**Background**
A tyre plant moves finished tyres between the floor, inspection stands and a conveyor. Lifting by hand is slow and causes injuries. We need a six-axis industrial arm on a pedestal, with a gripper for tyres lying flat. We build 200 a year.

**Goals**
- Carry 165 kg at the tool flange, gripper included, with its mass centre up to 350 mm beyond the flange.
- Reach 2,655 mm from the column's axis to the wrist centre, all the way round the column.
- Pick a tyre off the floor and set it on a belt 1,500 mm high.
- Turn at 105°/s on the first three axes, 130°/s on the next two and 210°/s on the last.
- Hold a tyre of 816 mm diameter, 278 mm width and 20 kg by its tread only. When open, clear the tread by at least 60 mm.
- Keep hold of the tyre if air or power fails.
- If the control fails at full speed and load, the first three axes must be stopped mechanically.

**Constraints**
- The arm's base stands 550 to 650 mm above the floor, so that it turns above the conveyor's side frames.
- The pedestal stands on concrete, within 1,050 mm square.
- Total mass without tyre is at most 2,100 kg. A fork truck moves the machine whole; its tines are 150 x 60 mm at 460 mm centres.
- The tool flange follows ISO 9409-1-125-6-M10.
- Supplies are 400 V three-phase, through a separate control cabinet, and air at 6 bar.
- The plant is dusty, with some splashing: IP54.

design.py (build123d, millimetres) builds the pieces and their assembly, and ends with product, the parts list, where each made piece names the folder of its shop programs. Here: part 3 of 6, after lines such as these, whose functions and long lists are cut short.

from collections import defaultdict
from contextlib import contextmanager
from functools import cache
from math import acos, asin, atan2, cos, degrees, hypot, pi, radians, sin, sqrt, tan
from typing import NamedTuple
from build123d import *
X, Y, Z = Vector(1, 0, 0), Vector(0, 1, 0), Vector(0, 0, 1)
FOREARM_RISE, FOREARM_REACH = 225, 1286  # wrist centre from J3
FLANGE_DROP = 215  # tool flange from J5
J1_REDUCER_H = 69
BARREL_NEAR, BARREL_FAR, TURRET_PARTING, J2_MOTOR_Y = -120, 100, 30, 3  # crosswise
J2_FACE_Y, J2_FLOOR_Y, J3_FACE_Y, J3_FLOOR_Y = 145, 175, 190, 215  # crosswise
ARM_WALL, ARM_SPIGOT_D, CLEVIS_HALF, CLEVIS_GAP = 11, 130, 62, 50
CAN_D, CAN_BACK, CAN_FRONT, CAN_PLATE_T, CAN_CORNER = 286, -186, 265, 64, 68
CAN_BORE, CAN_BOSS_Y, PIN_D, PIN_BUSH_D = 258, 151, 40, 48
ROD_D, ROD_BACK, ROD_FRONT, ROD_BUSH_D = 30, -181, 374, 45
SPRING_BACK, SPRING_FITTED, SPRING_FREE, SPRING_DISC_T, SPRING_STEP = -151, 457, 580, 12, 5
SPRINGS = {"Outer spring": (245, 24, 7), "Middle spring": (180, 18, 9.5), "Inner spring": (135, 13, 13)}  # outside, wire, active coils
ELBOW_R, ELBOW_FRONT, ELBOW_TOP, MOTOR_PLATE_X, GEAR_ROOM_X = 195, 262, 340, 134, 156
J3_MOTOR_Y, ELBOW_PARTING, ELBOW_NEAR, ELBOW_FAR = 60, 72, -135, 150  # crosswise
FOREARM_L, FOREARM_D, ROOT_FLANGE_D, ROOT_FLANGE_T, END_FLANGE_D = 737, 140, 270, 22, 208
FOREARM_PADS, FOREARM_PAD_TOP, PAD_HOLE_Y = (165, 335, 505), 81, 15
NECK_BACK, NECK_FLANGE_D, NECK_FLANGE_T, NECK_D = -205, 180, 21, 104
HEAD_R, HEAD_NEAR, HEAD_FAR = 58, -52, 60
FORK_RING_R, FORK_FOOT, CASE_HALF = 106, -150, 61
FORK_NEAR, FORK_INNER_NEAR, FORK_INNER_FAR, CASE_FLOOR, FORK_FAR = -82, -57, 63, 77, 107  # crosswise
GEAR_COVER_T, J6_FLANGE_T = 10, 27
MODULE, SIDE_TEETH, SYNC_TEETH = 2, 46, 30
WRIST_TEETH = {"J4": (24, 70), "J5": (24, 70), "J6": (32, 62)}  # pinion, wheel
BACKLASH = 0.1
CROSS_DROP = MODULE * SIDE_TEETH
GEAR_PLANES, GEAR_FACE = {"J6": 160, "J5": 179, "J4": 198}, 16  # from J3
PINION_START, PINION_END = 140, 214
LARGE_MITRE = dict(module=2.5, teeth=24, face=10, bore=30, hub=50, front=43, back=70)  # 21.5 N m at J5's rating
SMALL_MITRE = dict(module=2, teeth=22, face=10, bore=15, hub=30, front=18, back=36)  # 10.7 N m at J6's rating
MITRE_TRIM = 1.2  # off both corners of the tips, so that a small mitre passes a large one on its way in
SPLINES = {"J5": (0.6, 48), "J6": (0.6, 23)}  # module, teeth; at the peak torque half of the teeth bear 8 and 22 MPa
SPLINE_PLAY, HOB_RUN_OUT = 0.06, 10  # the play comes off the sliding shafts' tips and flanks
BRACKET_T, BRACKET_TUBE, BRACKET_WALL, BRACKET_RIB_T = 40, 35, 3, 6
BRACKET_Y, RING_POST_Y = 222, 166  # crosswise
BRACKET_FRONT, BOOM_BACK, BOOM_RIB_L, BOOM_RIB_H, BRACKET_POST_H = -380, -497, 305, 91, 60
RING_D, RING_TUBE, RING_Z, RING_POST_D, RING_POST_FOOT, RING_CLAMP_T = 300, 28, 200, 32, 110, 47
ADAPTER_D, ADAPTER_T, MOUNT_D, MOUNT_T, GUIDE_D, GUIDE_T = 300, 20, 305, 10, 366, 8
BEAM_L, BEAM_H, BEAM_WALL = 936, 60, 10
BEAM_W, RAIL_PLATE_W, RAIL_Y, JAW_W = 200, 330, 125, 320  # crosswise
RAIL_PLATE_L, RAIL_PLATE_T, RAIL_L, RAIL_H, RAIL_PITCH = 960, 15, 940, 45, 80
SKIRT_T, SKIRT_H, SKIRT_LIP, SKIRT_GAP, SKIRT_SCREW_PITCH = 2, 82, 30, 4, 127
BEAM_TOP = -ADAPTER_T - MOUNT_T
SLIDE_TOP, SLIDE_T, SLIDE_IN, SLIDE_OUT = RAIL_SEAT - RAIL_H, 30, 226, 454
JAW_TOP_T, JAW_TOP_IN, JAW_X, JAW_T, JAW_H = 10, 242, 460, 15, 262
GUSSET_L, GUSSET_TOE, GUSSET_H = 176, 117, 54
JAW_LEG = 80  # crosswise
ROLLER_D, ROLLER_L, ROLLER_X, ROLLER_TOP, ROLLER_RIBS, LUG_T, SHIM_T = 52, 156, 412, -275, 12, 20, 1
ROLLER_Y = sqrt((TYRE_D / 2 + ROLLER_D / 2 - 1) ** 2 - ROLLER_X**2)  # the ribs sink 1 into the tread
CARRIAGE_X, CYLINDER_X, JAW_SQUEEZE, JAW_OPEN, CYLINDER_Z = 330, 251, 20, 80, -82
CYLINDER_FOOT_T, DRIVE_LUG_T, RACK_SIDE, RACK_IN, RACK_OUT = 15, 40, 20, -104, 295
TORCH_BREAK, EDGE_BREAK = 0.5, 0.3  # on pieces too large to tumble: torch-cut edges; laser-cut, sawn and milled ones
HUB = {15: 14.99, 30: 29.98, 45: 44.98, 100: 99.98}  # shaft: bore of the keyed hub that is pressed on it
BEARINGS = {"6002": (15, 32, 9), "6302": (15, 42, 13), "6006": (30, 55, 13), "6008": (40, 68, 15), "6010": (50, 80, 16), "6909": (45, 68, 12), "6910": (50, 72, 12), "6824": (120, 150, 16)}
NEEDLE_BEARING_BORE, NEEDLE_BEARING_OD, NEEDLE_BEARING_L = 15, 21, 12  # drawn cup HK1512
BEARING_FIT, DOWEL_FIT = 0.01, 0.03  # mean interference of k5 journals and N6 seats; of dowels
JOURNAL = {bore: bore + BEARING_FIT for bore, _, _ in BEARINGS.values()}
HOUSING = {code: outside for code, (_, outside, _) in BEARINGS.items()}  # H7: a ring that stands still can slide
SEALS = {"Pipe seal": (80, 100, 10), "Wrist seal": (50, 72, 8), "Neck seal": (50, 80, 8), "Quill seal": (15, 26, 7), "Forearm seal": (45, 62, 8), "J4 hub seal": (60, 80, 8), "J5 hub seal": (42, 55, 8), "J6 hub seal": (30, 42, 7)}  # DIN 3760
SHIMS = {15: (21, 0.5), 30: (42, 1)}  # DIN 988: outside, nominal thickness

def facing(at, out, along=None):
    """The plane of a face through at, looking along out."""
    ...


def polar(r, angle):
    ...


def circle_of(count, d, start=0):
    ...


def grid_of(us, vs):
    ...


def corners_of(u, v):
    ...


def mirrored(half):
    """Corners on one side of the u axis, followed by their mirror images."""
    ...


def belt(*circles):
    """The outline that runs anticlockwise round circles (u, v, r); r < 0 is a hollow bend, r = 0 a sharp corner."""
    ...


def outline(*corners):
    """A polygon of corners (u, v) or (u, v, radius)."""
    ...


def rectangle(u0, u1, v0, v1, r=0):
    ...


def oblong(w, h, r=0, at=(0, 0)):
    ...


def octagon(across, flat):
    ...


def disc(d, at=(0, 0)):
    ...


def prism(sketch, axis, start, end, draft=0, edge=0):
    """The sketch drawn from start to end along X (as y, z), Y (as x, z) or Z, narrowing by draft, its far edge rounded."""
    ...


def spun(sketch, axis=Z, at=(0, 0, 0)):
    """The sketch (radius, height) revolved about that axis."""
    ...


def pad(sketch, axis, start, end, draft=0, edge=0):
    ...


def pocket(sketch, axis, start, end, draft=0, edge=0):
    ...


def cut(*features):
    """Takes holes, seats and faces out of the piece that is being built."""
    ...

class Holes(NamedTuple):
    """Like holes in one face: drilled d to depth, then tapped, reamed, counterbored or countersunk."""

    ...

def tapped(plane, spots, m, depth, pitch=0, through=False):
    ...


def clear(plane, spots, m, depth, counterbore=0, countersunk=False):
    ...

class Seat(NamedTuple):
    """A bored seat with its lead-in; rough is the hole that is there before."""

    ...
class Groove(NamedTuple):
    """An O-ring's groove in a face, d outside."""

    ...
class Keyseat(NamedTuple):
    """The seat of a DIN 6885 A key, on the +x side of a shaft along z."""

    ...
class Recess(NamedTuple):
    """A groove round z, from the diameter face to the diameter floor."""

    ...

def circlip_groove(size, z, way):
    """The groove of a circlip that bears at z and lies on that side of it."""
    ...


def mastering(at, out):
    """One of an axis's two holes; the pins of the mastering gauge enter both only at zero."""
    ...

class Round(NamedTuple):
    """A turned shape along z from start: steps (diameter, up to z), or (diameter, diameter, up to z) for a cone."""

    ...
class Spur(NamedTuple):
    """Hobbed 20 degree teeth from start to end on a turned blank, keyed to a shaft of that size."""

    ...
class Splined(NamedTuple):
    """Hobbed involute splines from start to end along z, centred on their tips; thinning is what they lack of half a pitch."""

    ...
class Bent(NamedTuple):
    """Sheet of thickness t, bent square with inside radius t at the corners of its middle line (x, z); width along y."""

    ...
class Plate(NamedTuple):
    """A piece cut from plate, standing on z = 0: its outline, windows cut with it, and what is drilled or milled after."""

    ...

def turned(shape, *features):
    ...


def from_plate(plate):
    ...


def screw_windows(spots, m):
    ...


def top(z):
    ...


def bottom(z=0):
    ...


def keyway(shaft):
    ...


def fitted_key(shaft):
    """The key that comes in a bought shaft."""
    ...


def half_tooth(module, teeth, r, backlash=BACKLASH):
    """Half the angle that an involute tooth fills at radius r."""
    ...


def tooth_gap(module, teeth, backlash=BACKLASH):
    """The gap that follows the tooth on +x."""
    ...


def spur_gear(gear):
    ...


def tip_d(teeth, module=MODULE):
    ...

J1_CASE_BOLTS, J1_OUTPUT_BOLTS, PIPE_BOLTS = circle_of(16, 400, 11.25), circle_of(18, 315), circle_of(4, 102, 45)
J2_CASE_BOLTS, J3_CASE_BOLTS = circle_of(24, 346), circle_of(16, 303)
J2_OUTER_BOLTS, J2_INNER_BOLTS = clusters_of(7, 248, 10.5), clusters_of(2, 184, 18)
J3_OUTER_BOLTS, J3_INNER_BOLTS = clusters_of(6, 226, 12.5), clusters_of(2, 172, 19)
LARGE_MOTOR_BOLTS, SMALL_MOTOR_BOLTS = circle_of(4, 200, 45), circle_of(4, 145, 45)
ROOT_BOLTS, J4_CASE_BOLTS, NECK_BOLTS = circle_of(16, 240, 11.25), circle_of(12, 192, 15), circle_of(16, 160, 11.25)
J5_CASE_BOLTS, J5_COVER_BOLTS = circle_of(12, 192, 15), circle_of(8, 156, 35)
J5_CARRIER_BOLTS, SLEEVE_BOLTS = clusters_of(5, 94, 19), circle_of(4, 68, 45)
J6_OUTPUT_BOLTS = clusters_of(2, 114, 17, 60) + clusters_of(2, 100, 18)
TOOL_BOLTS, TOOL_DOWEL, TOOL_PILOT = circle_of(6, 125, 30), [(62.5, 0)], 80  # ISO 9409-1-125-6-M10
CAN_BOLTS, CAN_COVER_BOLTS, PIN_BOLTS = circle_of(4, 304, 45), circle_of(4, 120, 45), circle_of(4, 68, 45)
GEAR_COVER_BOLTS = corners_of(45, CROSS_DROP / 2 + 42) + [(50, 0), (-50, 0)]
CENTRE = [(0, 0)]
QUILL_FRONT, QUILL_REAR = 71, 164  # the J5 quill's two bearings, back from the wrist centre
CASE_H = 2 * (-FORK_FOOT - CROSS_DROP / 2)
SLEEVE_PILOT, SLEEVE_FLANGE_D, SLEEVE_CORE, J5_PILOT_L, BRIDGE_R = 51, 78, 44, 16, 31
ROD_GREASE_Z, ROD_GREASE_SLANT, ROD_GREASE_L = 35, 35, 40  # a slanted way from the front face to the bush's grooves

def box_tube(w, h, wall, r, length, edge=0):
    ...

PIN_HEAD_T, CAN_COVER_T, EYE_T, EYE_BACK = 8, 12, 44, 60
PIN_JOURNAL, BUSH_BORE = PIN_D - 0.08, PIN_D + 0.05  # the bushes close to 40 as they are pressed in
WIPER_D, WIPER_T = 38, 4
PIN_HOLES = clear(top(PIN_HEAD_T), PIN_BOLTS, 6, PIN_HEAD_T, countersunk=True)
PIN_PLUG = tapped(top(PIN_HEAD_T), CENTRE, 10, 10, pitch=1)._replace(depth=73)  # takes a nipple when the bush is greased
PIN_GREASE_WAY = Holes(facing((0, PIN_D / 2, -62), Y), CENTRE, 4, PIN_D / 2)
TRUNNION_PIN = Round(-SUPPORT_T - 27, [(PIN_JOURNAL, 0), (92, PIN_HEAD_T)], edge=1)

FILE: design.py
ROD_PIN = Round(-2 * CLEVIS_HALF - 1, [(PIN_JOURNAL, 0), (98, PIN_HEAD_T)], edge=1)
TRUNNION_BUSH = Round(-22, [(PIN_BUSH_D + 0.06, 0), (64, 2.5)], [(BUSH_BORE, 2.5)], grooves=[Recess(BUSH_BORE, PIN_D + 2, -13, -9)])
EYE_BUSH = Round(0, [(PIN_BUSH_D + 0.06, EYE_T)], [(BUSH_BORE, EYE_T)], grooves=[Recess(BUSH_BORE, PIN_D + 2, EYE_T / 2 - 4, EYE_T / 2 + 4)])
ROD_BUSH_GROOVE = ROD_GREASE_Z - CAN_PLATE_T - 1
ROD_BUSH = Round(
    -70,
    [(ROD_BUSH_D - 1, -56), (ROD_BUSH_D - 1, ROD_BUSH_D + 0.06, -54), (ROD_BUSH_D + 0.06, 0), (66, 5)],
    [(ROD_D + 0.15, 5 - WIPER_T), (WIPER_D, 5)],
    grooves=[Recess(face, floor, ROD_BUSH_GROOVE - 4, ROD_BUSH_GROOVE + 4) for face, floor in ((ROD_D, ROD_D + 3), (ROD_BUSH_D, ROD_BUSH_D - 3))],
)
ROD_BUSH_HOLES = Holes(facing((0, ROD_BUSH_D / 2, ROD_BUSH_GROOVE), Y), CENTRE, 6, ROD_BUSH_D)  # from the outer groove to the inner, however the bush is turned
SPRING_PILOTS = [(outside - 2 * wire - 3, (k + 1) * SPRING_STEP) for k, (outside, wire, _) in enumerate(SPRINGS.values())]
SPRING_HUB = len(SPRINGS) * SPRING_STEP
SPRING_DISC = Round(-SPRING_DISC_T, [(246, 0), *SPRING_PILOTS], [(ROD_D - 2, SPRING_HUB)], edge=1)
SPRING_DISC_TAP = tapped(top(SPRING_HUB), CENTRE, ROD_D, SPRING_DISC_T + SPRING_HUB + 1, pitch=2, through=True)
JACK_TAP = tapped(top(CAN_COVER_T), CENTRE, 10, CAN_COVER_T + 1, pitch=1, through=True)  # a bolt in it holds the rod while the pins go in or out
EYE_LOCK_TAP = tapped(top(EYE_T), [(14 - EYE_BACK, 0)], 6, 9, through=True)
BALANCER_COVER = Plate(belt((0, 0, 73), (0, -107, 19)), CAN_COVER_T, [], [clear(top(CAN_COVER_T), CAN_COVER_BOLTS, 8, CAN_COVER_T, countersunk=True), JACK_TAP])
ROD_EYE = Plate(
    belt((0, 0, 40), (4 - EYE_BACK, 18, 4), (4 - EYE_BACK, -18, 4)),
    EYE_T,
    [],
    [Seat(top(EYE_T), PIN_BUSH_D, EYE_T + 0.5), tapped(facing((-EYE_BACK, 0, EYE_T / 2), -X), CENTRE, ROD_D, 44, pitch=2, through=True), EYE_LOCK_TAP],
)


def make_trunnion_pin():
    return turned(TRUNNION_PIN, PIN_HOLES, PIN_PLUG, PIN_GREASE_WAY)


def make_rod_pin():
    return turned(ROD_PIN, PIN_HOLES, PIN_PLUG, PIN_GREASE_WAY)


def make_trunnion_bush():
    return turned(TRUNNION_BUSH)


def make_eye_bush():
    return turned(EYE_BUSH)


def make_rod_bush():
    return turned(ROD_BUSH, ROD_BUSH_HOLES)


def make_spring_disc():
    return turned(SPRING_DISC, SPRING_DISC_TAP)


def make_balancer_cover():
    return from_plate(BALANCER_COVER)


def make_rod_eye():
    return from_plate(ROD_EYE)


def make_balancer_rod():
    """Threaded M30 x 2 at both ends."""
    return turned(Round(0, [(ROD_D, ROD_FRONT - ROD_BACK)], edge=1))


def coil_spring(name):
    outside, wire, _ = SPRINGS[name]
    return turned(Round(0, [(outside, SPRING_FITTED)], [(outside - 2 * wire, SPRING_FITTED)], edge=0))


def make_outer_spring():
    return coil_spring("Outer spring")


def make_middle_spring():
    """Wound left-handed, so that it can't catch in the other two."""
    return coil_spring("Middle spring")


def make_inner_spring():
    return coil_spring("Inner spring")

# ================================================================ wrist drive
def wrist_pinion(axis):
    start, end = (GEAR_PLANES[axis] + step - MOTOR_PLATE_X for step in (0, GEAR_FACE))
    tail, teeth = PINION_END - MOTOR_PLATE_X, WRIST_TEETH[axis][0]
    outside = [(40, start), (tip_d(teeth), end)] + [(40, tail)] * (tail > end)
    return Spur(Round(PINION_START - MOTOR_PLATE_X, outside, [(24, tail)]), MODULE, teeth, start, end, 24)


def wrist_wheel(axis, shaft, collar, inside, start=0):
    """Its ground hub runs in a lip seal and ends on the next bearing's inner ring."""
    teeth, hub, end = WRIST_TEETH[axis][1], SEALS[f"{axis} hub seal"][0], inside[-1][-1]
    outside = [(hub - 6, hub, 0)] * (start < 0) + [(tip_d(teeth), GEAR_FACE), *collar, (hub, end - 2), (hub, hub - 2, end)]
    return Spur(Round(start, outside, inside), MODULE, teeth, 0, GEAR_FACE, shaft)


J4_PINION, J5_PINION, J6_PINION = (wrist_pinion(axis) for axis in ("J4", "J5", "J6"))
WHEEL_SEATS, WHEEL_LIP = {"J4": 39, "J5": 21}, 3  # depth of the bearing's seat; beyond it a lip, on which the shaft stops
J4_WHEEL = wrist_wheel("J4", 45, [(72, 47)], [(HOUSING["6006"] - BEARING_FIT, WHEEL_SEATS["J4"]), (52.5, WHEEL_SEATS["J4"] + 1), (38, WHEEL_SEATS["J4"] + WHEEL_LIP), (HUB[45], 68)])
J5_WHEEL = wrist_wheel("J5", 30, [(51, 25)], [(HOUSING["6302"] - BEARING_FIT, WHEEL_SEATS["J5"]), (38, WHEEL_SEATS["J5"] + 1), (24, WHEEL_SEATS["J5"] + WHEEL_LIP), (HUB[30], 45)])
J6_WHEEL = wrist_wheel("J6", 15, [], [(HUB[15], 27)], -4)
KEY_L, SLEEVE_FLANGE_T, SIDE_GEAR_L = 16, 6, 18
SIDE_GEAR = Spur(Round(0, [(32, 4), (tip_d(SIDE_TEETH), SIDE_GEAR_L)], [(15, SIDE_GEAR_L)]), MODULE, SIDE_TEETH, 4, SIDE_GEAR_L, 15)

# The mitres are the maker's own, case-hardened and lapped in pairs. Each is pressed against a shim, picked for 0.05 to 0.1 of backlash, and has a circlip before it.
LARGE_SHOULDER, SMALL_SHOULDER = (mitre["back"] + SHIMS[mitre["bore"]][1] for mitre in (LARGE_MITRE, SMALL_MITRE))
LARGE_NOSE, SMALL_NOSE = LARGE_MITRE["front"] - 4, SMALL_MITRE["front"] - 3
LARGE_KEYSEAT, SMALL_KEYSEAT = (Keyseat(mitre["bore"], mitre["back"] - 1 - KEY_L / 2, KEY_L) for mitre in (LARGE_MITRE, SMALL_MITRE))
LARGE_GROOVE, SMALL_GROOVE = (circlip_groove(mitre["bore"], mitre["front"], -1) for mitre in (LARGE_MITRE, SMALL_MITRE))
SLEEVE_NOSE, SIDE_GEAR_Y = SMALL_SHOULDER - CASE_FLOOR, CASE_FLOOR + SLEEVE_FLANGE_T + SHIMS[15][1]
BEARING_SLEEVE = Round(
    SLEEVE_NOSE,
    [(JOURNAL[50], -14), (JOURNAL[50], SLEEVE_PILOT - 0.03, -13), (SLEEVE_PILOT - 0.03, 0), (SLEEVE_FLANGE_D, SLEEVE_FLANGE_T)],
    [(HOUSING["6002"], SLEEVE_NOSE + 9), (28, SLEEVE_FLANGE_T - 9), (HOUSING["6002"], SLEEVE_FLANGE_T)],
)
SLEEVE_HOLES = clear(top(SLEEVE_FLANGE_T), SLEEVE_BOLTS, 5, SLEEVE_FLANGE_T)
CROSS_SHAFT = Round(SMALL_NOSE, [(JOURNAL[15], SIDE_GEAR_Y + SIDE_GEAR_L + 3)], grooves=[SMALL_GROOVE, circlip_groove(15, SIDE_GEAR_Y + SIDE_GEAR_L, 1)])
CROSS_KEYSEATS = [SMALL_KEYSEAT, Keyseat(15, SIDE_GEAR_Y + SIDE_GEAR_L / 2, KEY_L)]

# The neck locates two quills, one inside the other, which carry the mitres; z runs back from the wrist centre.
# The long shafts' splines slide in the quills' hardened couplings, so no length in the forearm reaches a mesh; they are packed with MoS2 paste.
QUILL_SEAL, QUILL_BEARING, QUILL_END, COUPLING_END = 140, 150, 200, 227
J6_QUILL_END, J6_COUPLING_END, SHAFT_GAP = 186, 204, 2
J5_QUILL = Round(
    LARGE_NOSE,
    [(JOURNAL[30], LARGE_SHOULDER), (JOURNAL[40], QUILL_FRONT + BEARINGS["6008"][2]), (47, QUILL_REAR - 30), (55, QUILL_REAR), (JOURNAL[50], QUILL_END)],
    [(NEEDLE_BEARING_OD - BEARING_FIT, LARGE_NOSE + NEEDLE_BEARING_L + 0.5), (17, QUILL_SEAL - 2.4), (17, 25, QUILL_SEAL), (SEALS["Quill seal"][1], QUILL_BEARING), (HOUSING["6002"], QUILL_END)],
    grooves=[LARGE_GROOVE, circlip_groove(50, QUILL_REAR + BEARINGS["6010"][2], 1), circlip_groove(32, QUILL_BEARING + 9, 1)],
)
J5_QUILL_TAPS = tapped(top(QUILL_END), circle_of(6, 41, 30), 4, 10)
J6_QUILL_SPLINES = Splined(*SPLINES["J6"], QUILL_BEARING + 12 + HOB_RUN_OUT, J6_QUILL_END, BACKLASH - SPLINE_PLAY)
J6_QUILL = Round(
    SMALL_NOSE,
    [(JOURNAL[15], J6_QUILL_END)],
    grooves=[SMALL_GROOVE, circlip_groove(15, SMALL_SHOULDER, 1), circlip_groove(15, QUILL_BEARING, -1), circlip_groove(15, QUILL_BEARING + 9, 1), J6_QUILL_SPLINES.run_out()],
)


def splined_bore(axis, start, end):
    """The turned steps of a coupling's bore before it is broached, with a lead-in at each end."""
    module, teeth = SPLINES[axis]
    minor, mouth, lead = module * (teeth - 1), module * (teeth + 3), 2 * module
    return [(mouth, minor, start + lead), (minor, end - lead), (minor, mouth, end)]


def broach_outline(axis):
    """The corners of a coupling's broach; J6's is tight on its quill."""
    module, teeth = SPLINES[axis]
    low, high = module * (teeth - 1) / 2 - 0.05, {"J5": 30, "J6": HUB[15]}[axis] / 2
    flank = [(r, degrees(half_tooth(module, teeth, r, BACKLASH - SPLINE_PLAY))) for r in (low + (high - low) * k / 4 for k in range(5))]
    return [polar(r, 360 * k / teeth + side * angle) for k in range(teeth) for side in (-1, 1) for r, angle in flank[::-side]]


J5_COUPLING = Round(QUILL_END - 3, [(56, COUPLING_END)], [(50.05, QUILL_END), *splined_bore("J5", QUILL_END, COUPLING_END)], edge=1)
J5_COUPLING_HOLES = clear(top(COUPLING_END), J5_QUILL_TAPS.spots, 4, COUPLING_END - QUILL_END)
J6_COUPLING_BORE = splined_bore("J6", QUILL_BEARING + 13, J6_COUPLING_END)
J6_COUPLING = Round(QUILL_BEARING + 10, [(22, QUILL_BEARING + 12), (24, J6_COUPLING_END)], [(J6_COUPLING_BORE[0][0], QUILL_BEARING + 13), *J6_COUPLING_BORE])


class Shaft(NamedTuple):
    """Ground bar or tube from start to end along z, with a key that far in from each end, or splines at the far one."""

    d: float
    bore: float
    start: float
    end: float
    insets: tuple
    splines: Splined = None

    @property
    def keyseats(self):
        return [Keyseat(self.d, z, KEY_L) for z in (self.start + self.insets[0], *[self.end - inset for inset in self.insets[1:]])]

    @property
    def blank(self):
        nose = self.d - SPLINE_PLAY * bool(self.splines)
        body = [(self.d, self.splines.start - 1)] if self.splines else []
        steps = [(self.d - 2 * SHAFT_LEAD, self.d, self.start + SHAFT_LEAD), *body, (nose, self.end - SHAFT_LEAD), (nose, self.d - 2 * SHAFT_LEAD, self.end)]
        return Round(self.start, steps, [(self.bore, self.end)], 0, [self.splines.run_out()] if self.splines else [])


SHAFT_LEAD = 0.5
J4_INPUT_END = 50  # from the forearm's end
J4_SHAFT = Shaft(45, 33, GEAR_PLANES["J4"] + WHEEL_SEATS["J4"] + WHEEL_LIP, ELBOW_FRONT + FOREARM_L + J4_INPUT_END, (14, 14))  # these three from J3
J5_SHAFT_END, J6_SHAFT_END = (FOREARM_REACH - end - SHAFT_GAP for end in (J6_COUPLING_END, J6_QUILL_END))
J5_SHAFT = Shaft(30, 18, GEAR_PLANES["J5"] + WHEEL_SEATS["J5"] + WHEEL_LIP, J5_SHAFT_END, (11,), Splined(*SPLINES["J5"], J5_SHAFT_END - 22, J5_SHAFT_END))
J6_SHAFT = Shaft(15, 0, GEAR_ROOM_X - 9, J6_SHAFT_END, (22,), Splined(*SPLINES["J6"], J6_SHAFT_END - 17, J6_SHAFT_END))  # it runs at 2000 rpm at most and whirls at about 3200


def keyed_shaft(shaft):
    return turned(shaft.blank, *shaft.keyseats, *[shaft.splines] * bool(shaft.splines))


def make_j4_pinion():
    return spur_gear(J4_PINION)


def make_j5_pinion():
    return spur_gear(J5_PINION)


def make_j6_pinion():
    return spur_gear(J6_PINION)


def make_j4_wheel():
    return spur_gear(J4_WHEEL)


def make_j5_wheel():
    return spur_gear(J5_WHEEL)


def make_j6_wheel():
    return spur_gear(J6_WHEEL)


def make_side_gear():
    return spur_gear(SIDE_GEAR)


def make_j4_shaft():
    return keyed_shaft(J4_SHAFT)


def make_j5_shaft():
    return keyed_shaft(J5_SHAFT)


def make_j6_shaft():
    return keyed_shaft(J6_SHAFT)


def make_cross_shaft():
    return turned(CROSS_SHAFT, *CROSS_KEYSEATS)


def make_j5_quill():
    return turned(J5_QUILL, LARGE_KEYSEAT, J5_QUILL_TAPS)


def make_j6_quill():
    return turned(J6_QUILL, SMALL_KEYSEAT, J6_QUILL_SPLINES)


def coupling(shape, axis, *holes):
    with BuildPart() as sleeve:
        add(shape.solid())
        pocket(outline(*broach_outline(axis)), Z, shape.start, shape.outside[-1][-1])
        cut(*holes)
    return sleeve.part


def make_j5_coupling():
    return coupling(J5_COUPLING, "J5", J5_COUPLING_HOLES)


def make_j6_coupling():
    return coupling(J6_COUPLING, "J6")


def mitre_blank(module, teeth, face, bore, hub, front, back):
    """Its cone's apex is the origin and its hub looks to +z; the face is hollowed to front, for the circlip and the mitre that nests in it."""
    cone = module * teeth / sqrt(2)
    on_cone = lambda height, scale=1: (scale * (cone + height) * sqrt(2), scale * (cone - height) / sqrt(2))  # diameter, z
    small, trim = 1 - face / cone, MITRE_TRIM
    (d0, z0), (d1, z1), toe, heel = on_cone(module, small), on_cone(module), on_cone(-2 * module, small), on_cone(-2.4 * module)
    crown = d1 - 2 * trim
    outside = [(d0 * (1 + trim / z0), crown, z1 * crown / d1), (crown, z1 + trim), (crown, *heel), (heel[0], hub, heel[1] + 4), (hub, back)]
    return Round(z0 + trim, outside, [(d0 - 2 * trim, *toe), (toe[0], front), (HUB[bore], back)], 0.3)


def mitre_gap(module, teeth, **_):
    """The gap on +x at the heel: that of the spur gear on the back cone. It tapers to the apex."""
    equal = teeth * sqrt(2)
    back_cone = Plane(Z * module * teeth, x_dir=X - Z, z_dir=X + Z)
    return back_cone.location * Rot(0, 0, -180 / equal) * tooth_gap(module, equal)


def mitre_gear(mitre):
    teeth, heel = mitre["teeth"], mitre_gap(**mitre)
    small = 1 - mitre["face"] * sqrt(2) / (mitre["module"] * teeth)
    space = Solid.make_loft([scale(heel, by, about=(0, 0, 0)).wire() for by in (small - 0.05, 1.05)], ruled=True)
    with BuildPart() as gear:
        add(mitre_blank(**mitre).solid())
        add([Rot(0, 0, 360 * (k + 0.5) / teeth) * space for k in range(teeth)], mode=Mode.SUBTRACT)
        pocket(keyway(mitre["bore"]), Z, 0, mitre["back"])
    return gear.part


def make_large_mitre():
    return mitre_gear(LARGE_MITRE)


def make_small_mitre():
    return mitre_gear(SMALL_MITRE)


def make_bearing_sleeve():
    return turned(BEARING_SLEEVE, SLEEVE_HOLES)


# ================================================================ wrist covers and tool flange
J5_COVER_T, TOOL_FLANGE_T, J6_NOSE_L = 14, 19, 18
J5_COVER = Round(-1.5, [(129.9, 0), (168, J5_COVER_T - 3), (168, 162, J5_COVER_T)])
J5_COVER_PLUG = tapped(top(J5_COVER_T), CENTRE, 10, J5_COVER_T + 2, pitch=1, through=True)
J5_COVER_CUTS = [clear(top(J5_COVER_T), J5_COVER_BOLTS, 5, J5_COVER_T, counterbore=6), J5_COVER_PLUG]
GEAR_COVER_PLUGS = tapped(top(GEAR_COVER_T), [(0, 80), (0, -80)], 10, GEAR_COVER_T + 0.5, pitch=1, through=True)
GEAR_COVER = Plate(oblong(2 * CASE_HALF, CASE_H, 30), GEAR_COVER_T, [], [clear(top(GEAR_COVER_T), GEAR_COVER_BOLTS, 6, GEAR_COVER_T, counterbore=6), Holes(top(GEAR_COVER_T), GEAR_COVER_PLUGS.spots, 5, 2, sink_d=18, sink_depth=1), GEAR_COVER_PLUGS])
GASKET_SQUEEZED = 0.8
COVER_GASKET = Plate(GEAR_COVER.sketch, 1, [belt((0, CROSS_DROP / 2, 51), (-42, 0, -10), (0, -CROSS_DROP / 2, 51), (42, 0, -10)), *screw_windows(GEAR_COVER_BOLTS, 6)])
TOOL_FLANGE = Round(-J6_NOSE_L, [(160, TOOL_FLANGE_T)], [(132.05, 0), (40, TOOL_FLANGE_T - 8), (TOOL_PILOT, TOOL_FLANGE_T)], edge=1)
TOOL_FLANGE_TAPS = tapped(top(TOOL_FLANGE_T), TOOL_BOLTS, 10, TOOL_FLANGE_T + J6_NOSE_L + 1, through=True)
TOOL_FLANGE_MASTERING = mastering((-80, 0, 8), -X)
TOOL_FLANGE_CUTS = [clear(top(TOOL_FLANGE_T), J6_OUTPUT_BOLTS, 8, TOOL_FLANGE_T, counterbore=9), Holes(top(TOOL_FLANGE_T), TOOL_DOWEL, 10, 12, reamed=True)]


def make_j5_cover():
    return turned(J5_COVER, *J5_COVER_CUTS)


def make_gear_cover():
    return from_plate(GEAR_COVER)


def make_cover_gasket():
    return from_plate(COVER_GASKET)


def make_tool_flange():
    return turned(TOOL_FLANGE, TOOL_FLANGE_TAPS, TOOL_FLANGE_MASTERING, *TOOL_FLANGE_CUTS)


# ================================================================ hose bracket
BRACKET_PADS = [ELBOW_FRONT + x - FOREARM_REACH for x in FOREARM_PADS[1:]]
BRACKET_BOLTS = grid_of(BRACKET_PADS, (-PAD_HOLE_Y, PAD_HOLE_Y))
BRACKET_EDGE, BRACKET_TUBE_R = BRACKET_Y + 26, 4
BOOM_L = BRACKET_TUBE / 2 - BOOM_BACK
HOSE_D, TWIN_PITCH, TWIN_W, TWIN_L, TWIN_H, TWIN_PLATE_T = 8, 20, 36, 30, 27, 3  # twin clamp DIN 3015-3, group 1, for the tool lead and the air hose
BRACKET_HOSE_TAP = tapped(facing((-570, 144, 0), -Z, Y), CENTRE, 6, 13)  # it anchors the spiral
BRACKET_PLATE = Plate(  # its plan
    outline((BRACKET_PADS[0] - 13, -32, 10), (BRACKET_PADS[1] + 30, -32, 10), (BRACKET_FRONT, 130, 10), (BRACKET_FRONT, BRACKET_EDGE, 10), (BOOM_BACK - 12, BRACKET_EDGE, 10), (BRACKET_PADS[0] - 13, 32, 10)),
    BRACKET_T,
    [outline((-630, 42, 15), (-478, 42, 15), (-418, 140, 15), (-418, 195, 15), (-500, 195, 15))],
    [clear(top(BRACKET_T), BRACKET_BOLTS, 8, BRACKET_T), BRACKET_HOSE_TAP],
    EDGE_BREAK,
)
BOOM_EYE = (-148, 50)  # for a hose tie
BOOM_RIB = Plate((outline((0, 0), (0, BOOM_RIB_H), (-BOOM_RIB_L, 4), (-BOOM_RIB_L, 0)) + disc(20, BOOM_EYE)).face(), BRACKET_RIB_T, [disc(8, BOOM_EYE)], edge=EDGE_BREAK)
BRACKET_RIB = Plate(outline((0, 0), (76, 0), (76, -4), (0, 3 - BRACKET_T)), BRACKET_RIB_T)
RING_CLAMP_TAP = tapped(facing((0, -26, RING_CLAMP_T / 2), -Y), CENTRE, 8, 12, through=True)
RING_CLAMP = Plate(
    outline((-21, -26, 4), (21, -26, 4), (21, 20, 20), (BRACKET_TUBE / 2, 34, 20), (BRACKET_TUBE / 2, BRACKET_Y - RING_POST_Y + 22, 4), (-BRACKET_TUBE / 2, BRACKET_Y - RING_POST_Y + 22, 4), (-BRACKET_TUBE / 2, 34, 20), (-21, 20, 20)),
    RING_CLAMP_T,
    [],
    [Seat(top(RING_CLAMP_T), RING_POST_D, RING_CLAMP_T + 0.5), RING_CLAMP_TAP],
)
RING_POST = Round(0, [(RING_POST_D - 0.1, 152)], edge=1)


def make_bracket_plate():
    return from_plate(BRACKET_PLATE)


def make_bracket_boom():
    return box_tube(BRACKET_TUBE, BRACKET_TUBE, BRACKET_WALL, BRACKET_TUBE_R, BOOM_L, EDGE_BREAK)


def make_bracket_post():
    return box_tube(BRACKET_TUBE, BRACKET_TUBE, BRACKET_WALL, BRACKET_TUBE_R, BRACKET_POST_H)


def make_boom_rib():
    return from_plate(BOOM_RIB)


def make_bracket_rib():
    return from_plate(BRACKET_RIB)


def make_ring_holder():
    return from_plate(RING_CLAMP)


def make_ring_post():
    return turned(RING_POST)


def make_hose_ring_half():
    with BuildPart() as ring:
        with BuildSketch(Plane.XZ), Locations(((RING_D - RING_TUBE) / 2, 0)):
            Circle(RING_TUBE / 2)
            Circle(RING_TUBE / 2 - BRACKET_WALL, mode=Mode.SUBTRACT)
        revolve(axis=Axis.Z, revolution_arc=180)
    return ring.part


# ================================================================ gripper
MOUNT_BOLTS, BEAM_BOLTS, GUIDE_BOLTS = corners_of(72, 118), corners_of(100, 62), circle_of(4, 260, 15)
BEAM_DOWELS = [(100, 0), (-100, 0)]
RIM_R, RIM_W = GUIDE_D / 2 - 1, 26
RIM_BOLTS, GUIDE_POSTS = [polar(RIM_R - RIM_W / 2, a) for a in (192, 270, 348)], [(175, 8), (-175, 8)]
# The gripper hangs by its mount plate on four screws, which go in from above through guide disc and adapter; with J6 at 90 nothing stands over them.
MOUNT_TAPS, MOUNT_BEAM_TAPS = (tapped(face, spots, 10, MOUNT_T + 1, through=True) for face, spots in ((top(MOUNT_T), MOUNT_BOLTS), (bottom(), BEAM_BOLTS)))
ADAPTER_MOUNT_HOLES = clear(top(ADAPTER_T), MOUNT_BOLTS, 10, ADAPTER_T, counterbore=3)
ADAPTER_GUIDE_TAPS = tapped(top(ADAPTER_T), GUIDE_BOLTS, 6, 14)
ADAPTER_STAY_TAP = tapped(facing((-ADAPTER_D / 2, 0, ADAPTER_T / 2), -X), CENTRE, 10, 20)
ADAPTER_DOWELS = Holes(bottom(), BEAM_DOWELS, 8 - DOWEL_FIT, 12, reamed=True)
ADAPTER = Plate(
    disc(ADAPTER_D),
    ADAPTER_T,
    [],
    [
        Seat(top(ADAPTER_T), TOOL_PILOT, 8),
        Holes(top(ADAPTER_T), TOOL_DOWEL, 10 - DOWEL_FIT, 12, reamed=True),
        ADAPTER_GUIDE_TAPS,
        clear(bottom(), TOOL_BOLTS, 10, ADAPTER_T, counterbore=11),
        ADAPTER_DOWELS,
        ADAPTER_MOUNT_HOLES,
        clear(bottom(), BEAM_BOLTS, 10, 6),  # room for the beam screws' tips
        ADAPTER_STAY_TAP,
    ],
)
CENTRING_RING = Round(-8, [(TOOL_PILOT + 0.06, -2), (TOOL_PILOT + 0.06, TOOL_PILOT - 0.07, 0), (TOOL_PILOT - 0.07, 6)], [(TOOL_PILOT - 18, 6)])
MOUNT_PLATE = Plate(disc(MOUNT_D), MOUNT_T, screw_windows(BEAM_DOWELS, 10), [MOUNT_TAPS, MOUNT_BEAM_TAPS])
CLAMP_POST_Y, CLAMP_POST_T, CLAMP_POST_H, GUIDE_EDGE = 168, 20, 34, 4  # the post holds lead and hose above and outside the disc's rounded edge
CLAMP_POST_TAPS = tapped(bottom(), grid_of((-11, 11), [0]), 5, 10)
CLAMP_POST_HOSE_TAP = tapped(facing((0, CLAMP_POST_T / 2, CLAMP_POST_H - TWIN_L / 2), Y), CENTRE, 6, 13)
CLAMP_POST = Plate(oblong(TWIN_W, CLAMP_POST_T, 4), CLAMP_POST_H, [], [CLAMP_POST_TAPS, CLAMP_POST_HOSE_TAP])
GUIDE_DISC = Plate(
    disc(GUIDE_D),
    GUIDE_T,
    [disc(164), *[disc(19, spot) for spot in MOUNT_BOLTS]],
    [
        clear(top(GUIDE_T), GUIDE_BOLTS, 6, GUIDE_T, countersunk=True),
        clear(top(GUIDE_T), RIM_BOLTS, 6, GUIDE_T),
        clear(top(GUIDE_T), [(x, CLAMP_POST_Y) for x, _ in CLAMP_POST_TAPS.spots], 5, GUIDE_T),
        Holes(top(GUIDE_T), GUIDE_POSTS, 8 - DOWEL_FIT, GUIDE_T + 2, reamed=True),
    ],
)
GUIDE_RIM_TAPS = tapped(top(ADAPTER_T), RIM_BOLTS, 6, 14)
GUIDE_RIM = Plate(disc(2 * RIM_R), ADAPTER_T, [disc(2 * (RIM_R - RIM_W)), rectangle(-200, 200, -8, 200)], [GUIDE_RIM_TAPS])

LEG_Y, LEG_MIDDLE = (BEAM_W - BEAM_WALL) / 2, -BEAM_H / 2 + 2
LEG_BOLTS = grid_of(range(-420, 421, 168), (-LEG_Y, LEG_Y))
LEG_DOWELS = [(380, LEG_Y), (-380, -LEG_Y)]
FOOT_BOLTS, FOOT_W = (-48, 48), 120
VALVE_BLOCK_W, VALVE_BLOCK_H, STAND_W, STAND_L = 68, 54, 32, 74
VALVE_BLOCK_BOLTS, UNIT_BOLTS, HOSE_WAYS = [(-26, 0), (26, 0)], [(-11, 0), (11, 0)], corners_of(6, 14)
BEAM_NEAR, BEAM_FAR = (facing((0, side * BEAM_W / 2, LEG_MIDDLE - 1), Y * side) for side in (-1, 1))
BEAM_LEG_TAPS = tapped(bottom(-BEAM_H), LEG_BOLTS, 5, 12)
BEAM_VALVE_TAPS = tapped(BEAM_NEAR, VALVE_BLOCK_BOLTS, 6, BEAM_WALL + 1, through=True)
BEAM_STAND_TAPS = tapped(BEAM_FAR, [(0, 14), (0, -14)], 6, BEAM_WALL + 1, through=True)
BEAM_END_TAPS = [tapped(facing((side * BEAM_L / 2, 0, -BEAM_H / 2), X * side), [(-LEG_Y, 0), (LEG_Y, 0)], 4, 10) for side in (1, -1)]
BEAM_HOLES = [
    clear(top(0), BEAM_BOLTS, 10, BEAM_WALL),
    clear(top(0), corners_of(CYLINDER_X + CYLINDER_FOOT_T / 2, FOOT_BOLTS[1]), 8, BEAM_WALL, countersunk=True),
    Holes(BEAM_NEAR, HOSE_WAYS, 8, BEAM_WALL + 1),
    Holes(BEAM_FAR, CENTRE, 12, BEAM_WALL + 1),
    Holes(top(0), BEAM_DOWELS, 8, BEAM_WALL + 2, reamed=True),
    Holes(bottom(-BEAM_H), LEG_DOWELS, 5, 10, reamed=True),
    BEAM_LEG_TAPS,
    BEAM_VALVE_TAPS,
    BEAM_STAND_TAPS,
    *BEAM_END_TAPS,
]
BEAM_CAP = Plate(oblong(BEAM_W, BEAM_H - 1, 2), SKIRT_T, screw_windows(BEAM_END_TAPS[0].spots, 4))
UNIT_TAPS = tapped(top(STAND_L), UNIT_BOLTS, 4, 12)
VALVE_BLOCK = Plate(oblong(VALVE_BLOCK_W, VALVE_BLOCK_H, 10), STAND_L, [], [clear(top(STAND_L), VALVE_BLOCK_BOLTS, 6, STAND_L, counterbore=34), Holes(top(STAND_L), HOSE_WAYS, 10, STAND_L + 0.5), UNIT_TAPS])
BOX_STAND = Plate(oblong(STAND_W, VALVE_BLOCK_H, 3), STAND_L, [], [clear(top(STAND_L), BEAM_STAND_TAPS.spots, 6, STAND_L, counterbore=34), Holes(top(STAND_L), CENTRE, 12, STAND_L + 0.5), UNIT_TAPS])

SYNC_R, SYNC_PINION_L, RACK_ROLLER_D = MODULE * SYNC_TEETH / 2, 39.8, 30
RACK_Y = SYNC_R - MODULE + RACK_SIDE / 2
RACK_ROLLERS = grid_of([0], [side * (RACK_Y + (RACK_SIDE + RACK_ROLLER_D) / 2) for side in (1, -1)])  # they back the racks at the mesh
RAIL_W = 28
RAIL_DATUMS = Holes(bottom(), corners_of(400, RAIL_Y - RAIL_W / 2 - 3), 6 - DOWEL_FIT, 12, reamed=True)  # the rails are pushed against pins
RAIL_PLATE_DOWELS = Holes(top(RAIL_PLATE_T), [(x, -y) for x, y in LEG_DOWELS], 5 - DOWEL_FIT, RAIL_PLATE_T + 2, reamed=True)  # right through: the beam is reamed through them
RAIL_HOLES = [RAIL_PITCH * (k - 5.5) for k in range(12)]
SKIRT_SCREWS = [SKIRT_SCREW_PITCH * (k - 3.5) for k in range(8)]
SKIRT_Y = RAIL_PLATE_W / 2 + SKIRT_GAP + SKIRT_T / 2  # of its middle line
SKIRT_SCREW_IN, END_SKIRT_SCREWS = 18, (-140, -80, 80, 140)
RAIL_PLATE_RAIL_TAPS = tapped(bottom(), grid_of(RAIL_HOLES, (-RAIL_Y, RAIL_Y)), 8, RAIL_PLATE_T + 1, through=True)
RAIL_PLATE_SKIRT_TAPS = tapped(top(RAIL_PLATE_T), grid_of(SKIRT_SCREWS, (SKIRT_SCREW_IN - SKIRT_Y, SKIRT_Y - SKIRT_SCREW_IN)), 8, RAIL_PLATE_T + 1, through=True)
RAIL_PLATE_END_TAPS = [tapped(facing((side * RAIL_PLATE_L / 2, 0, RAIL_PLATE_T / 2), X * side), grid_of(END_SKIRT_SCREWS, [0]), 4, 10) for side in (1, -1)]
RAIL_PLATE = Plate(
    oblong(RAIL_PLATE_L, RAIL_PLATE_W, 3),
    RAIL_PLATE_T,
    [rectangle(side * 22, side * 452, -66, 66, 12) for side in (1, -1)],
    [
        clear(bottom(), LEG_BOLTS, 5, RAIL_PLATE_T, countersunk=True),
        tapped(bottom(), CENTRE + RACK_ROLLERS, 12, RAIL_PLATE_T + 1, through=True),
        RAIL_DATUMS,
        RAIL_PLATE_DOWELS,
        RAIL_PLATE_RAIL_TAPS,
        RAIL_PLATE_SKIRT_TAPS,
        *RAIL_PLATE_END_TAPS,
    ],
)
SIDE_SKIRT = Bent([(-SKIRT_LIP, SKIRT_T / 2), (0, SKIRT_T / 2), (0, SKIRT_T - SKIRT_H)], SKIRT_T, RAIL_PLATE_L)
SKIRT_HOLES = grid_of([-SKIRT_SCREW_IN], SKIRT_SCREWS)
END_SKIRT_TOP = RAIL_PLATE_T / 2 + SKIRT_T
END_SKIRT = Plate(rectangle(-SKIRT_Y - 1, SKIRT_Y + 1, 2 - RAIL_H - RAIL_PLATE_T / 2, END_SKIRT_TOP, 3), SKIRT_T, screw_windows(RAIL_PLATE_END_TAPS[0].spots, 4), edge=EDGE_BREAK)

CYLINDER_BOLTS, CYLINDER_COLLAR, CYLINDER_BODY, CYLINDER_NOSE = corners_of(28.25, 28.25), 45, 221, 37  # ISO 15552, bore 63
FOOT_TOP = BEAM_TOP - BEAM_WALL - CYLINDER_Z
CYLINDER_FOOT_TAPS = tapped(facing((0, FOOT_TOP, CYLINDER_FOOT_T / 2), Y), grid_of(FOOT_BOLTS, [0]), 8, 18)
CYLINDER_FOOT = Plate(oblong(FOOT_W, 2 * FOOT_TOP, 3), CYLINDER_FOOT_T, [], [Seat(top(CYLINDER_FOOT_T), CYLINDER_COLLAR + 0.2, CYLINDER_FOOT_T + 0.5), clear(top(CYLINDER_FOOT_T), CYLINDER_BOLTS, 8, CYLINDER_FOOT_T), CYLINDER_FOOT_TAPS])
ROD_END_THREAD, PISTON_NUT_T, PISTON_WASHER_T = 32, 8, 3  # ISO 15552: M16 x 1.5, 32 long; the nut draws the lug, between washers, against the rod's shoulder
DRIVE_LUG_X = CYLINDER_X + CYLINDER_NOSE + JAW_SQUEEZE + PISTON_WASHER_T
DRIVE_LUG_BOLTS, DRIVE_LUG_WEB, DRIVE_LUG_EYE = (12, 48), 15, CYLINDER_Z - SLIDE_TOP
DRIVE_LUG_TAPS = tapped(facing((0, 0, DRIVE_LUG_T / 2), -Y), grid_of(DRIVE_LUG_BOLTS, [0]), 10, 19)
DRIVE_LUG = Plate(
    outline((0, 0, 1), (60, 0, 1), (60, 30, 4), (DRIVE_LUG_WEB, 42, 11), (DRIVE_LUG_WEB, DRIVE_LUG_EYE + 20, 3), (0, DRIVE_LUG_EYE + 20, 3)),
    DRIVE_LUG_T,
    [],
    [clear(facing((0, DRIVE_LUG_EYE, DRIVE_LUG_T / 2), -X), CENTRE, 16, DRIVE_LUG_WEB), DRIVE_LUG_TAPS],
)
RACK_GAPS = range(-16, 7)
RACK_TAPS = tapped(bottom(), grid_of((242, 280), [0]), 6, 13)
RACK_DOWELS = Holes(bottom(), grid_of((255, 267), [0]), 6, 10, reamed=True)
RACK_ROLLER = Round(0, [(RACK_ROLLER_D - 0.05, SYNC_PINION_L)], [(16, SYNC_PINION_L)])
SLIDE_DOWELS = Holes(top(SLIDE_T), [(x, RACK_Y) for x, _ in RACK_DOWELS.spots], 6 - DOWEL_FIT, SLIDE_T + 2, reamed=True)  # right through: the rack is reamed through them
SYNC_PINION = Spur(Round(0, [(tip_d(SYNC_TEETH), 15), (36, SYNC_PINION_L)], [(16, SYNC_PINION_L)]), MODULE, SYNC_TEETH, 0, 15)
CARRIAGE_BOLTS = corners_of(30, 20)
JAW_BOLTS = grid_of((262, 430), (-80, 80))
SLIDE_JAW_TAPS = tapped(bottom(), JAW_BOLTS, 12, SLIDE_T + 1, through=True)
SENSOR_TAP = tapped(top(SLIDE_T), [(310, 58)], 12, SLIDE_T + 1, pitch=1, through=True)  # over the tyre's side wall, open or shut
SLIDE = Plate(
    rectangle(SLIDE_IN, SLIDE_OUT, -JAW_W / 2, JAW_W / 2, 6),
    SLIDE_T,
    [],
    [
        clear(bottom(), [(CARRIAGE_X + u, side * RAIL_Y + v) for side in (1, -1) for u, v in CARRIAGE_BOLTS], 8, SLIDE_T, counterbore=9),
        clear(bottom(), [(DRIVE_LUG_X + u, 0) for u in DRIVE_LUG_BOLTS], 10, SLIDE_T, counterbore=11),
        clear(bottom(), [(x, -RACK_Y) for x, _ in RACK_TAPS.spots], 6, SLIDE_T, counterbore=11),
        SLIDE_DOWELS,
        SLIDE_JAW_TAPS,
        SENSOR_TAP,
    ],
    EDGE_BREAK,
)
JAW_WINDOWS = [disc(18, spot) for spot in SENSOR_TAP.spots + grid_of([ROLLER_X], (ROLLER_Y, -ROLLER_Y))]  # for the sensor, and for the rollers' driver
JAW_TOP = Plate(rectangle(JAW_TOP_IN, JAW_X + 10, -JAW_W / 2, JAW_W / 2, 6), JAW_TOP_T, screw_windows(JAW_BOLTS, 12) + JAW_WINDOWS, edge=EDGE_BREAK)
JAW_PLATE = Plate(rectangle(-JAW_W / 2, JAW_W / 2, -JAW_H, 0, 4), JAW_T, [rectangle(JAW_LEG - JAW_W / 2, JAW_W / 2 - JAW_LEG, -JAW_H - 50, -GUSSET_H, 20)], edge=TORCH_BREAK)
JAW_GUSSET = Plate(outline((0, 0), (0, -GUSSET_H), (-GUSSET_TOE, -GUSSET_H), (-GUSSET_L, -4), (-GUSSET_L, 0)), JAW_TOP_T)
ROLLER_LUG = Plate(belt((0, 0, 20), (JAW_X - ROLLER_X - 1, -19, 1), (JAW_X - ROLLER_X - 1, 19, 1)), LUG_T, [], [clear(top(LUG_T), CENTRE, 10, LUG_T)])
RIB_PITCH, RIB_DEEP, RIB_FLOOR, RIB_FLANK = ROLLER_L / ROLLER_RIBS, 6, 4, 3
GRIP_ROLLER = Round(0, [(ROLLER_D, ROLLER_L)], edge=0)
ROLLER_GROOVES = [RIB_PITCH * (k + 0.5) for k in range(ROLLER_RIBS)]
ROLLER_TAPS = [tapped(face, CENTRE, 10, 22) for face in (bottom(), top(ROLLER_L))]


def make_adapter():
    return from_plate(ADAPTER)


def make_centring_ring():
    return turned(CENTRING_RING)


def make_mount_plate():
    return from_plate(MOUNT_PLATE)


def make_guide_disc():
    with BuildPart() as guide:
        pad(GUIDE_DISC.sketch, Z, 0, GUIDE_T, edge=GUIDE_EDGE)
        chamfer(guide.edges().sort_by(Axis.Z)[0], EDGE_BREAK)
        for window in GUIDE_DISC.windows:
            pocket(window, Z, 0, GUIDE_T)
        cut(*GUIDE_DISC.cuts)
    return guide.part


def make_clamp_post():
    return from_plate(CLAMP_POST)


def make_guide_rim():
    return from_plate(GUIDE_RIM)


def make_gripper_beam():
    with BuildPart() as beam:
        with BuildSketch(Plane.YZ):
            Rectangle(BEAM_W, BEAM_H, align=(Align.CENTER, Align.MAX))
            with Locations((0, -BEAM_WALL)):
                Rectangle(BEAM_W - 2 * BEAM_WALL, BEAM_H, align=(Align.CENTER, Align.MAX), mode=Mode.SUBTRACT)
        extrude(amount=BEAM_L / 2, both=True)
        cut(*BEAM_HOLES)
    return beam.part


def make_beam_cap():
    return from_plate(BEAM_CAP)


def make_valve_block():
    return from_plate(VALVE_BLOCK)


def make_box_stand():
    return from_plate(BOX_STAND)


def make_rail_plate():
    return from_plate(RAIL_PLATE)


def make_side_skirt():
    with BuildPart() as skirt:
        add(SIDE_SKIRT.solid())
        cut_faces = [*skirt.faces().filter_by(Axis.Y), skirt.faces().sort_by(Axis.X)[0], skirt.faces().sort_by(Axis.Z)[0]]
        chamfer([edge for edge in skirt.edges() if sum(edge in face.edges() for face in cut_faces) == 1], EDGE_BREAK)
        cut(clear(top(SKIRT_T), SKIRT_HOLES, 8, SKIRT_T))
    return skirt.part


def make_end_skirt():
    return from_plate(END_SKIRT)


def make_cylinder_foot():
    return from_plate(CYLINDER_FOOT)


def make_drive_lug():
    return from_plate(DRIVE_LUG)


def make_sync_pinion():
    return spur_gear(SYNC_PINION)

def make_rack():
    """Its teeth point to -y, with a gap at x = 0."""
    pitch_line, slope, half = MODULE - RACK_SIDE / 2, tan(radians(20)), (pi * MODULE / 2 + BACKLASH) / 2
    flank = [(half + 1.1 * MODULE * slope, pitch_line - 1.1 * MODULE), (half - 1.25 * MODULE * slope, pitch_line + 1.25 * MODULE)]
    gap = outline(*flank, *[(-x, y) for x, y in reversed(flank)])
    with BuildPart() as rack:
        pad(rectangle(RACK_IN, RACK_OUT, -RACK_SIDE / 2, RACK_SIDE / 2), Z, 0, RACK_SIDE)
        extrude([Pos(k * pi * MODULE, 0) * gap for k in RACK_GAPS], RACK_SIDE, dir=Z, mode=Mode.SUBTRACT)
        cut(RACK_TAPS, RACK_DOWELS)
    return rack.part


def make_rack_roller():
    return turned(RACK_ROLLER)


def make_slide():
    return from_plate(SLIDE)


def make_jaw_top():
    return from_plate(JAW_TOP)


def make_jaw_plate():
    return from_plate(JAW_PLATE)


def make_jaw_gusset():
    return from_plate(JAW_GUSSET)


def make_roller_lug():
    return from_plate(ROLLER_LUG)


def make_grip_roller():
    r, floor = ROLLER_D / 2, RIB_FLOOR / 2
    groove = spun(outline(*mirrored([(r, floor + RIB_FLANK), (r - RIB_DEEP, floor)])))
    with BuildPart() as roller:
        add(GRIP_ROLLER.solid())
        add([Pos(0, 0, z) * groove for z in ROLLER_GROOVES], mode=Mode.SUBTRACT)
        cut(*ROLLER_TAPS)
    return roller.part


# ================================================================ bought: servo motors
class Motor(NamedTuple):
    """A housed AC servo motor: its flange face is z = 0, its shaft points to +z, its power and encoder sockets to +y."""

    side: float
    length: float
    cap: float
    pilot: float
    bolts: list
    screw: int
    shaft: float
    collar: float
    shaft_end: float
    end_screw: int
    flange: float
    plug: str

    @property
    def sockets(self):
        return [facing((0, self.side / 2, 22 - self.length), Y, Z), facing((0, self.cap / 2 + 1, -self.length - 28), Y, Z)]

    @property
    def bearings(self):
        return (BRAKE_L + 10 - self.length, -6 - BALLS_W)

    @property
    def end_tap(self):
        return tapped(top(self.shaft_end), CENTRE, self.end_screw, 23)


LARGE_MOTOR = Motor(174, 240, 92, 114.3, LARGE_MOTOR_BOLTS, 12, 35, 8, 79, 10, 14, "Large motor plug")
SMALL_MOTOR = Motor(130, 149, 84, 110, SMALL_MOTOR_BOLTS, 8, 24, 6, 58, 8, 12, "Motor plug")
BRAKE_L, BALLS_W, END_WASHER_T, SOCKET_THREAD = 36, 14, 4, 9
PLUGS = {"Large motor plug": (40, 1.5), "Motor plug": (23, 1), "Encoder plug": (17, 1)}  # threads of their coupling nuts: none fits another's socket


def motor_body(m):
    with BuildPart() as body:
        pad(octagon(m.side, m.side - 16), Z, 0, -m.flange)
        pad(octagon(m.side, 0.41 * m.side), Z, -m.flange, -m.length)
        for z in (-m.flange - 14, BRAKE_L + 12 - m.length):  # seams of the end shields
            pocket(oblong(m.side, m.side) - octagon(m.side - 2, 0.41 * m.side - 1), Z, z, z + 1.5)
        add(Round(0, [(m.pilot - 0.03, 4)]).solid())
        add(m.sockets[0].location * prism(disc(PLUGS[m.plug][0]), Z, 0, SOCKET_THREAD))
        room = [(m.shaft + 10.1, 6 - m.length), (0.8 * m.side, 6 + BRAKE_L - m.length), (m.shaft + 10.1, m.bearings[0] + BALLS_W + 4), (0.55 * m.side + 1, m.bearings[1] - 4), (m.shaft + 10.1, 5)]
        add(Round(-m.length, room, edge=0).solid(), mode=Mode.SUBTRACT)  # brake room and stator bore
        for z in m.bearings:
            pocket(disc(m.shaft + 40), Z, z, z + BALLS_W)
        cut(clear(top(0), m.bolts, m.screw, m.flange))
    return body.part


def motor_rotor(m):
    with BuildPart() as rotor:
        add(Round(2 - m.length, [(m.shaft + 10, m.bearings[0] + BALLS_W + 4.1), (0.55 * m.side, m.bearings[1] - 4.1), (m.shaft + 10, m.collar), (m.shaft - 0.03, m.shaft_end)]).solid())
        pad(fitted_key(m.shaft), Z, m.collar + 4, m.shaft_end - 4)
        cut(m.end_tap)
    return rotor.part


def motor_brake(m):
    return turned(Round(6 - m.length, [(0.8 * m.side, 6 + BRAKE_L - m.length)], [(m.shaft + 10.2, 6 + BRAKE_L - m.length)]))


def motor_bearing(m):
    """The balls in their cage."""
    return turned(Round(0.03, [(m.shaft + 39.96, BALLS_W - 0.03)], [(m.shaft + 10.04, BALLS_W - 0.03)], edge=3))


def motor_encoder(m):
    back = -m.length - 10
    with BuildPart() as cap:
        pad(octagon(m.side - 4, 0.41 * m.side - 2), Z, -m.length, back, 12)
        pad(octagon(m.cap, 0.72 * m.cap), Z, back, back - 10, 3)
        pad(octagon(m.cap - 6, 0.5 * m.cap), Z, back - 10, back - 32, 8, edge=3)
        for spot in corners_of(0.37 * m.cap, 0.37 * m.cap):  # a screw in a notch at each corner
            pocket(disc(13, spot), Z, back - 10, back - 32)
            pad(disc(7, spot) - Pos(*spot) * hexagon(3), Z, back - 10, back - 14)
        socket = Round(-9, [(20, 0), (PLUGS["Encoder plug"][0], SOCKET_THREAD)], edge=0)
        add(m.sockets[1].location * socket.solid())
        pocket(disc(0.7 * m.cap), Z, -m.length, back - 26)
    return cap.part


def make_large_motor():
    return motor_body(LARGE_MOTOR)


def make_large_motor_rotor():
    return motor_rotor(LARGE_MOTOR)


def make_large_motor_brake():
    return motor_brake(LARGE_MOTOR)


def make_large_motor_bearing():
    return motor_bearing(LARGE_MOTOR)


def make_large_motor_encoder():
    return motor_encoder(LARGE_MOTOR)


def make_small_motor():
    return motor_body(SMALL_MOTOR)


def make_small_motor_rotor():
    return motor_rotor(SMALL_MOTOR)


def make_small_motor_brake():
    return motor_brake(SMALL_MOTOR)


def make_small_motor_bearing():
    return motor_bearing(SMALL_MOTOR)


def make_small_motor_encoder():
    return motor_encoder(SMALL_MOTOR)


def plug_outlet(name):
    return (PLUGS[name][0] + 8, 0, SOCKET_THREAD + 0.3 * PLUGS[name][0] + 0.5)


def make_plug(name):
    d, (reach, _, high) = PLUGS[name][0], plug_outlet(name)
    crown = high + 0.3 * d + 2
    with BuildPart() as plug:
        add(Round(0, [(d + 6, SOCKET_THREAD - 1), (d + 3, crown)], [(d, SOCKET_THREAD), (0, crown)], edge=1).solid())
        pad(disc(0.6 * d, (0, high)), X, 0, reach)
    return plug.part


# ================================================================ bought: cycloidal reducers
J1_CASE_TAPS = tapped(bottom(), J1_CASE_BOLTS, 16, 28)
J1_OUTPUT_SINK, SUN_END = 18, 118
J1_ANVIL_WAY = 104  # a tube through it backs the input sleeve while the centre gear is pressed on
J2_FLANGE_T, J3_FLANGE_T, J4_FLANGE_T, J5_FLANGE_T = 25, 22, 10, 12
J2_OUTPUT_L, J3_OUTPUT_L = J2_FACE_Y - BARREL_FAR, J3_FACE_Y - ELBOW_FAR
J2_OUTPUT_TAPS = [tapped(top(J2_OUTPUT_L), J2_OUTER_BOLTS, 12, 23), tapped(top(J2_OUTPUT_L), J2_INNER_BOLTS, 16, 28)]
J3_OUTPUT_TAPS = [tapped(top(J3_OUTPUT_L), J3_OUTER_BOLTS, 12, 23), tapped(top(J3_OUTPUT_L), J3_INNER_BOLTS, 16, 28)]
J4_OUTPUT_L = FOREARM_REACH + NECK_BACK - ELBOW_FRONT - FOREARM_L
J4_OUTPUT_TAPS = tapped(top(J4_OUTPUT_L), NECK_BOLTS, 8, 16)
J5_CASE_L, J5_CARRIER_L, J5_CARRIER_GRIP = 43, HEAD_NEAR - FORK_NEAR, 58
J5_COVER_TAPS = tapped(bottom(-J5_CASE_L), J5_COVER_BOLTS, 5, 10)
J1_GROOVE, J5_CARRIER_GROOVE, J5_COVER_GROOVE = Groove(top(J1_REDUCER_H), 345), Groove(top(J5_CARRIER_L), 112), Groove(bottom(-J5_CASE_L), 141)
J6_OUTPUT_L = FLANGE_DROP + FORK_FOOT - TOOL_FLANGE_T
J6_OUTPUT_TAPS = tapped(top(J6_OUTPUT_L), J6_OUTPUT_BOLTS, 8, 12)
J6_INPUT_END = 22
J6_ANVIL_WAY = tapped(top(J6_OUTPUT_L), CENTRE, 10, J6_OUTPUT_L - J6_INPUT_END, pitch=1, through=True)  # a pin through it backs the input while its mitre is pressed on; then it is plugged


def make_j1_reducer_case():
    return turned(Round(-6, [(369.95, 0), (470, 27), (425, J1_REDUCER_H - 1)], [(350, 10), (366, 55), (350, J1_REDUCER_H - 1)], 1), J1_CASE_TAPS)


def make_j1_reducer_output():
    shape = Round(0, [(349.9, 10.05), (365.9, 54.95), (349.9, J1_REDUCER_H), (279.96, J1_REDUCER_H + 5)], [(J1_ANVIL_WAY, 19.9), (110.1, 55), (142, 58), (HOUSING["6824"], J1_REDUCER_H + 5)])
    return turned(shape, clear(bottom(), J1_OUTPUT_BOLTS, 16, J1_REDUCER_H, counterbore=J1_OUTPUT_SINK), J1_GROOVE)


def make_j1_reducer_input():
    with BuildPart() as sleeve:
        add(Round(20, [(110, 58), (100, 150)], [(86, 150)]).solid())
        pad(fitted_key(100), Z, 66, 144)
    return sleeve.part


def make_j2_reducer_case():
    shape = Round(-60, [(285, -14), (324.96, 0), (370, J2_FLANGE_T), (320, 42)], [(260, -10), (304, 20), (290, 42)], 1)
    return turned(shape, clear(top(J2_FLANGE_T), J2_CASE_BOLTS, 12, J2_FLANGE_T))


def make_j2_reducer_output():
    shape = Round(-58, [(259.9, -9.95), (303.9, 19.95), (289.9, J2_OUTPUT_L), (ARM_SPIGOT_D - 0.03, J2_OUTPUT_L + 6)], [(56, 2), (38, J2_OUTPUT_L + 6)])
    return turned(shape, *J2_OUTPUT_TAPS)
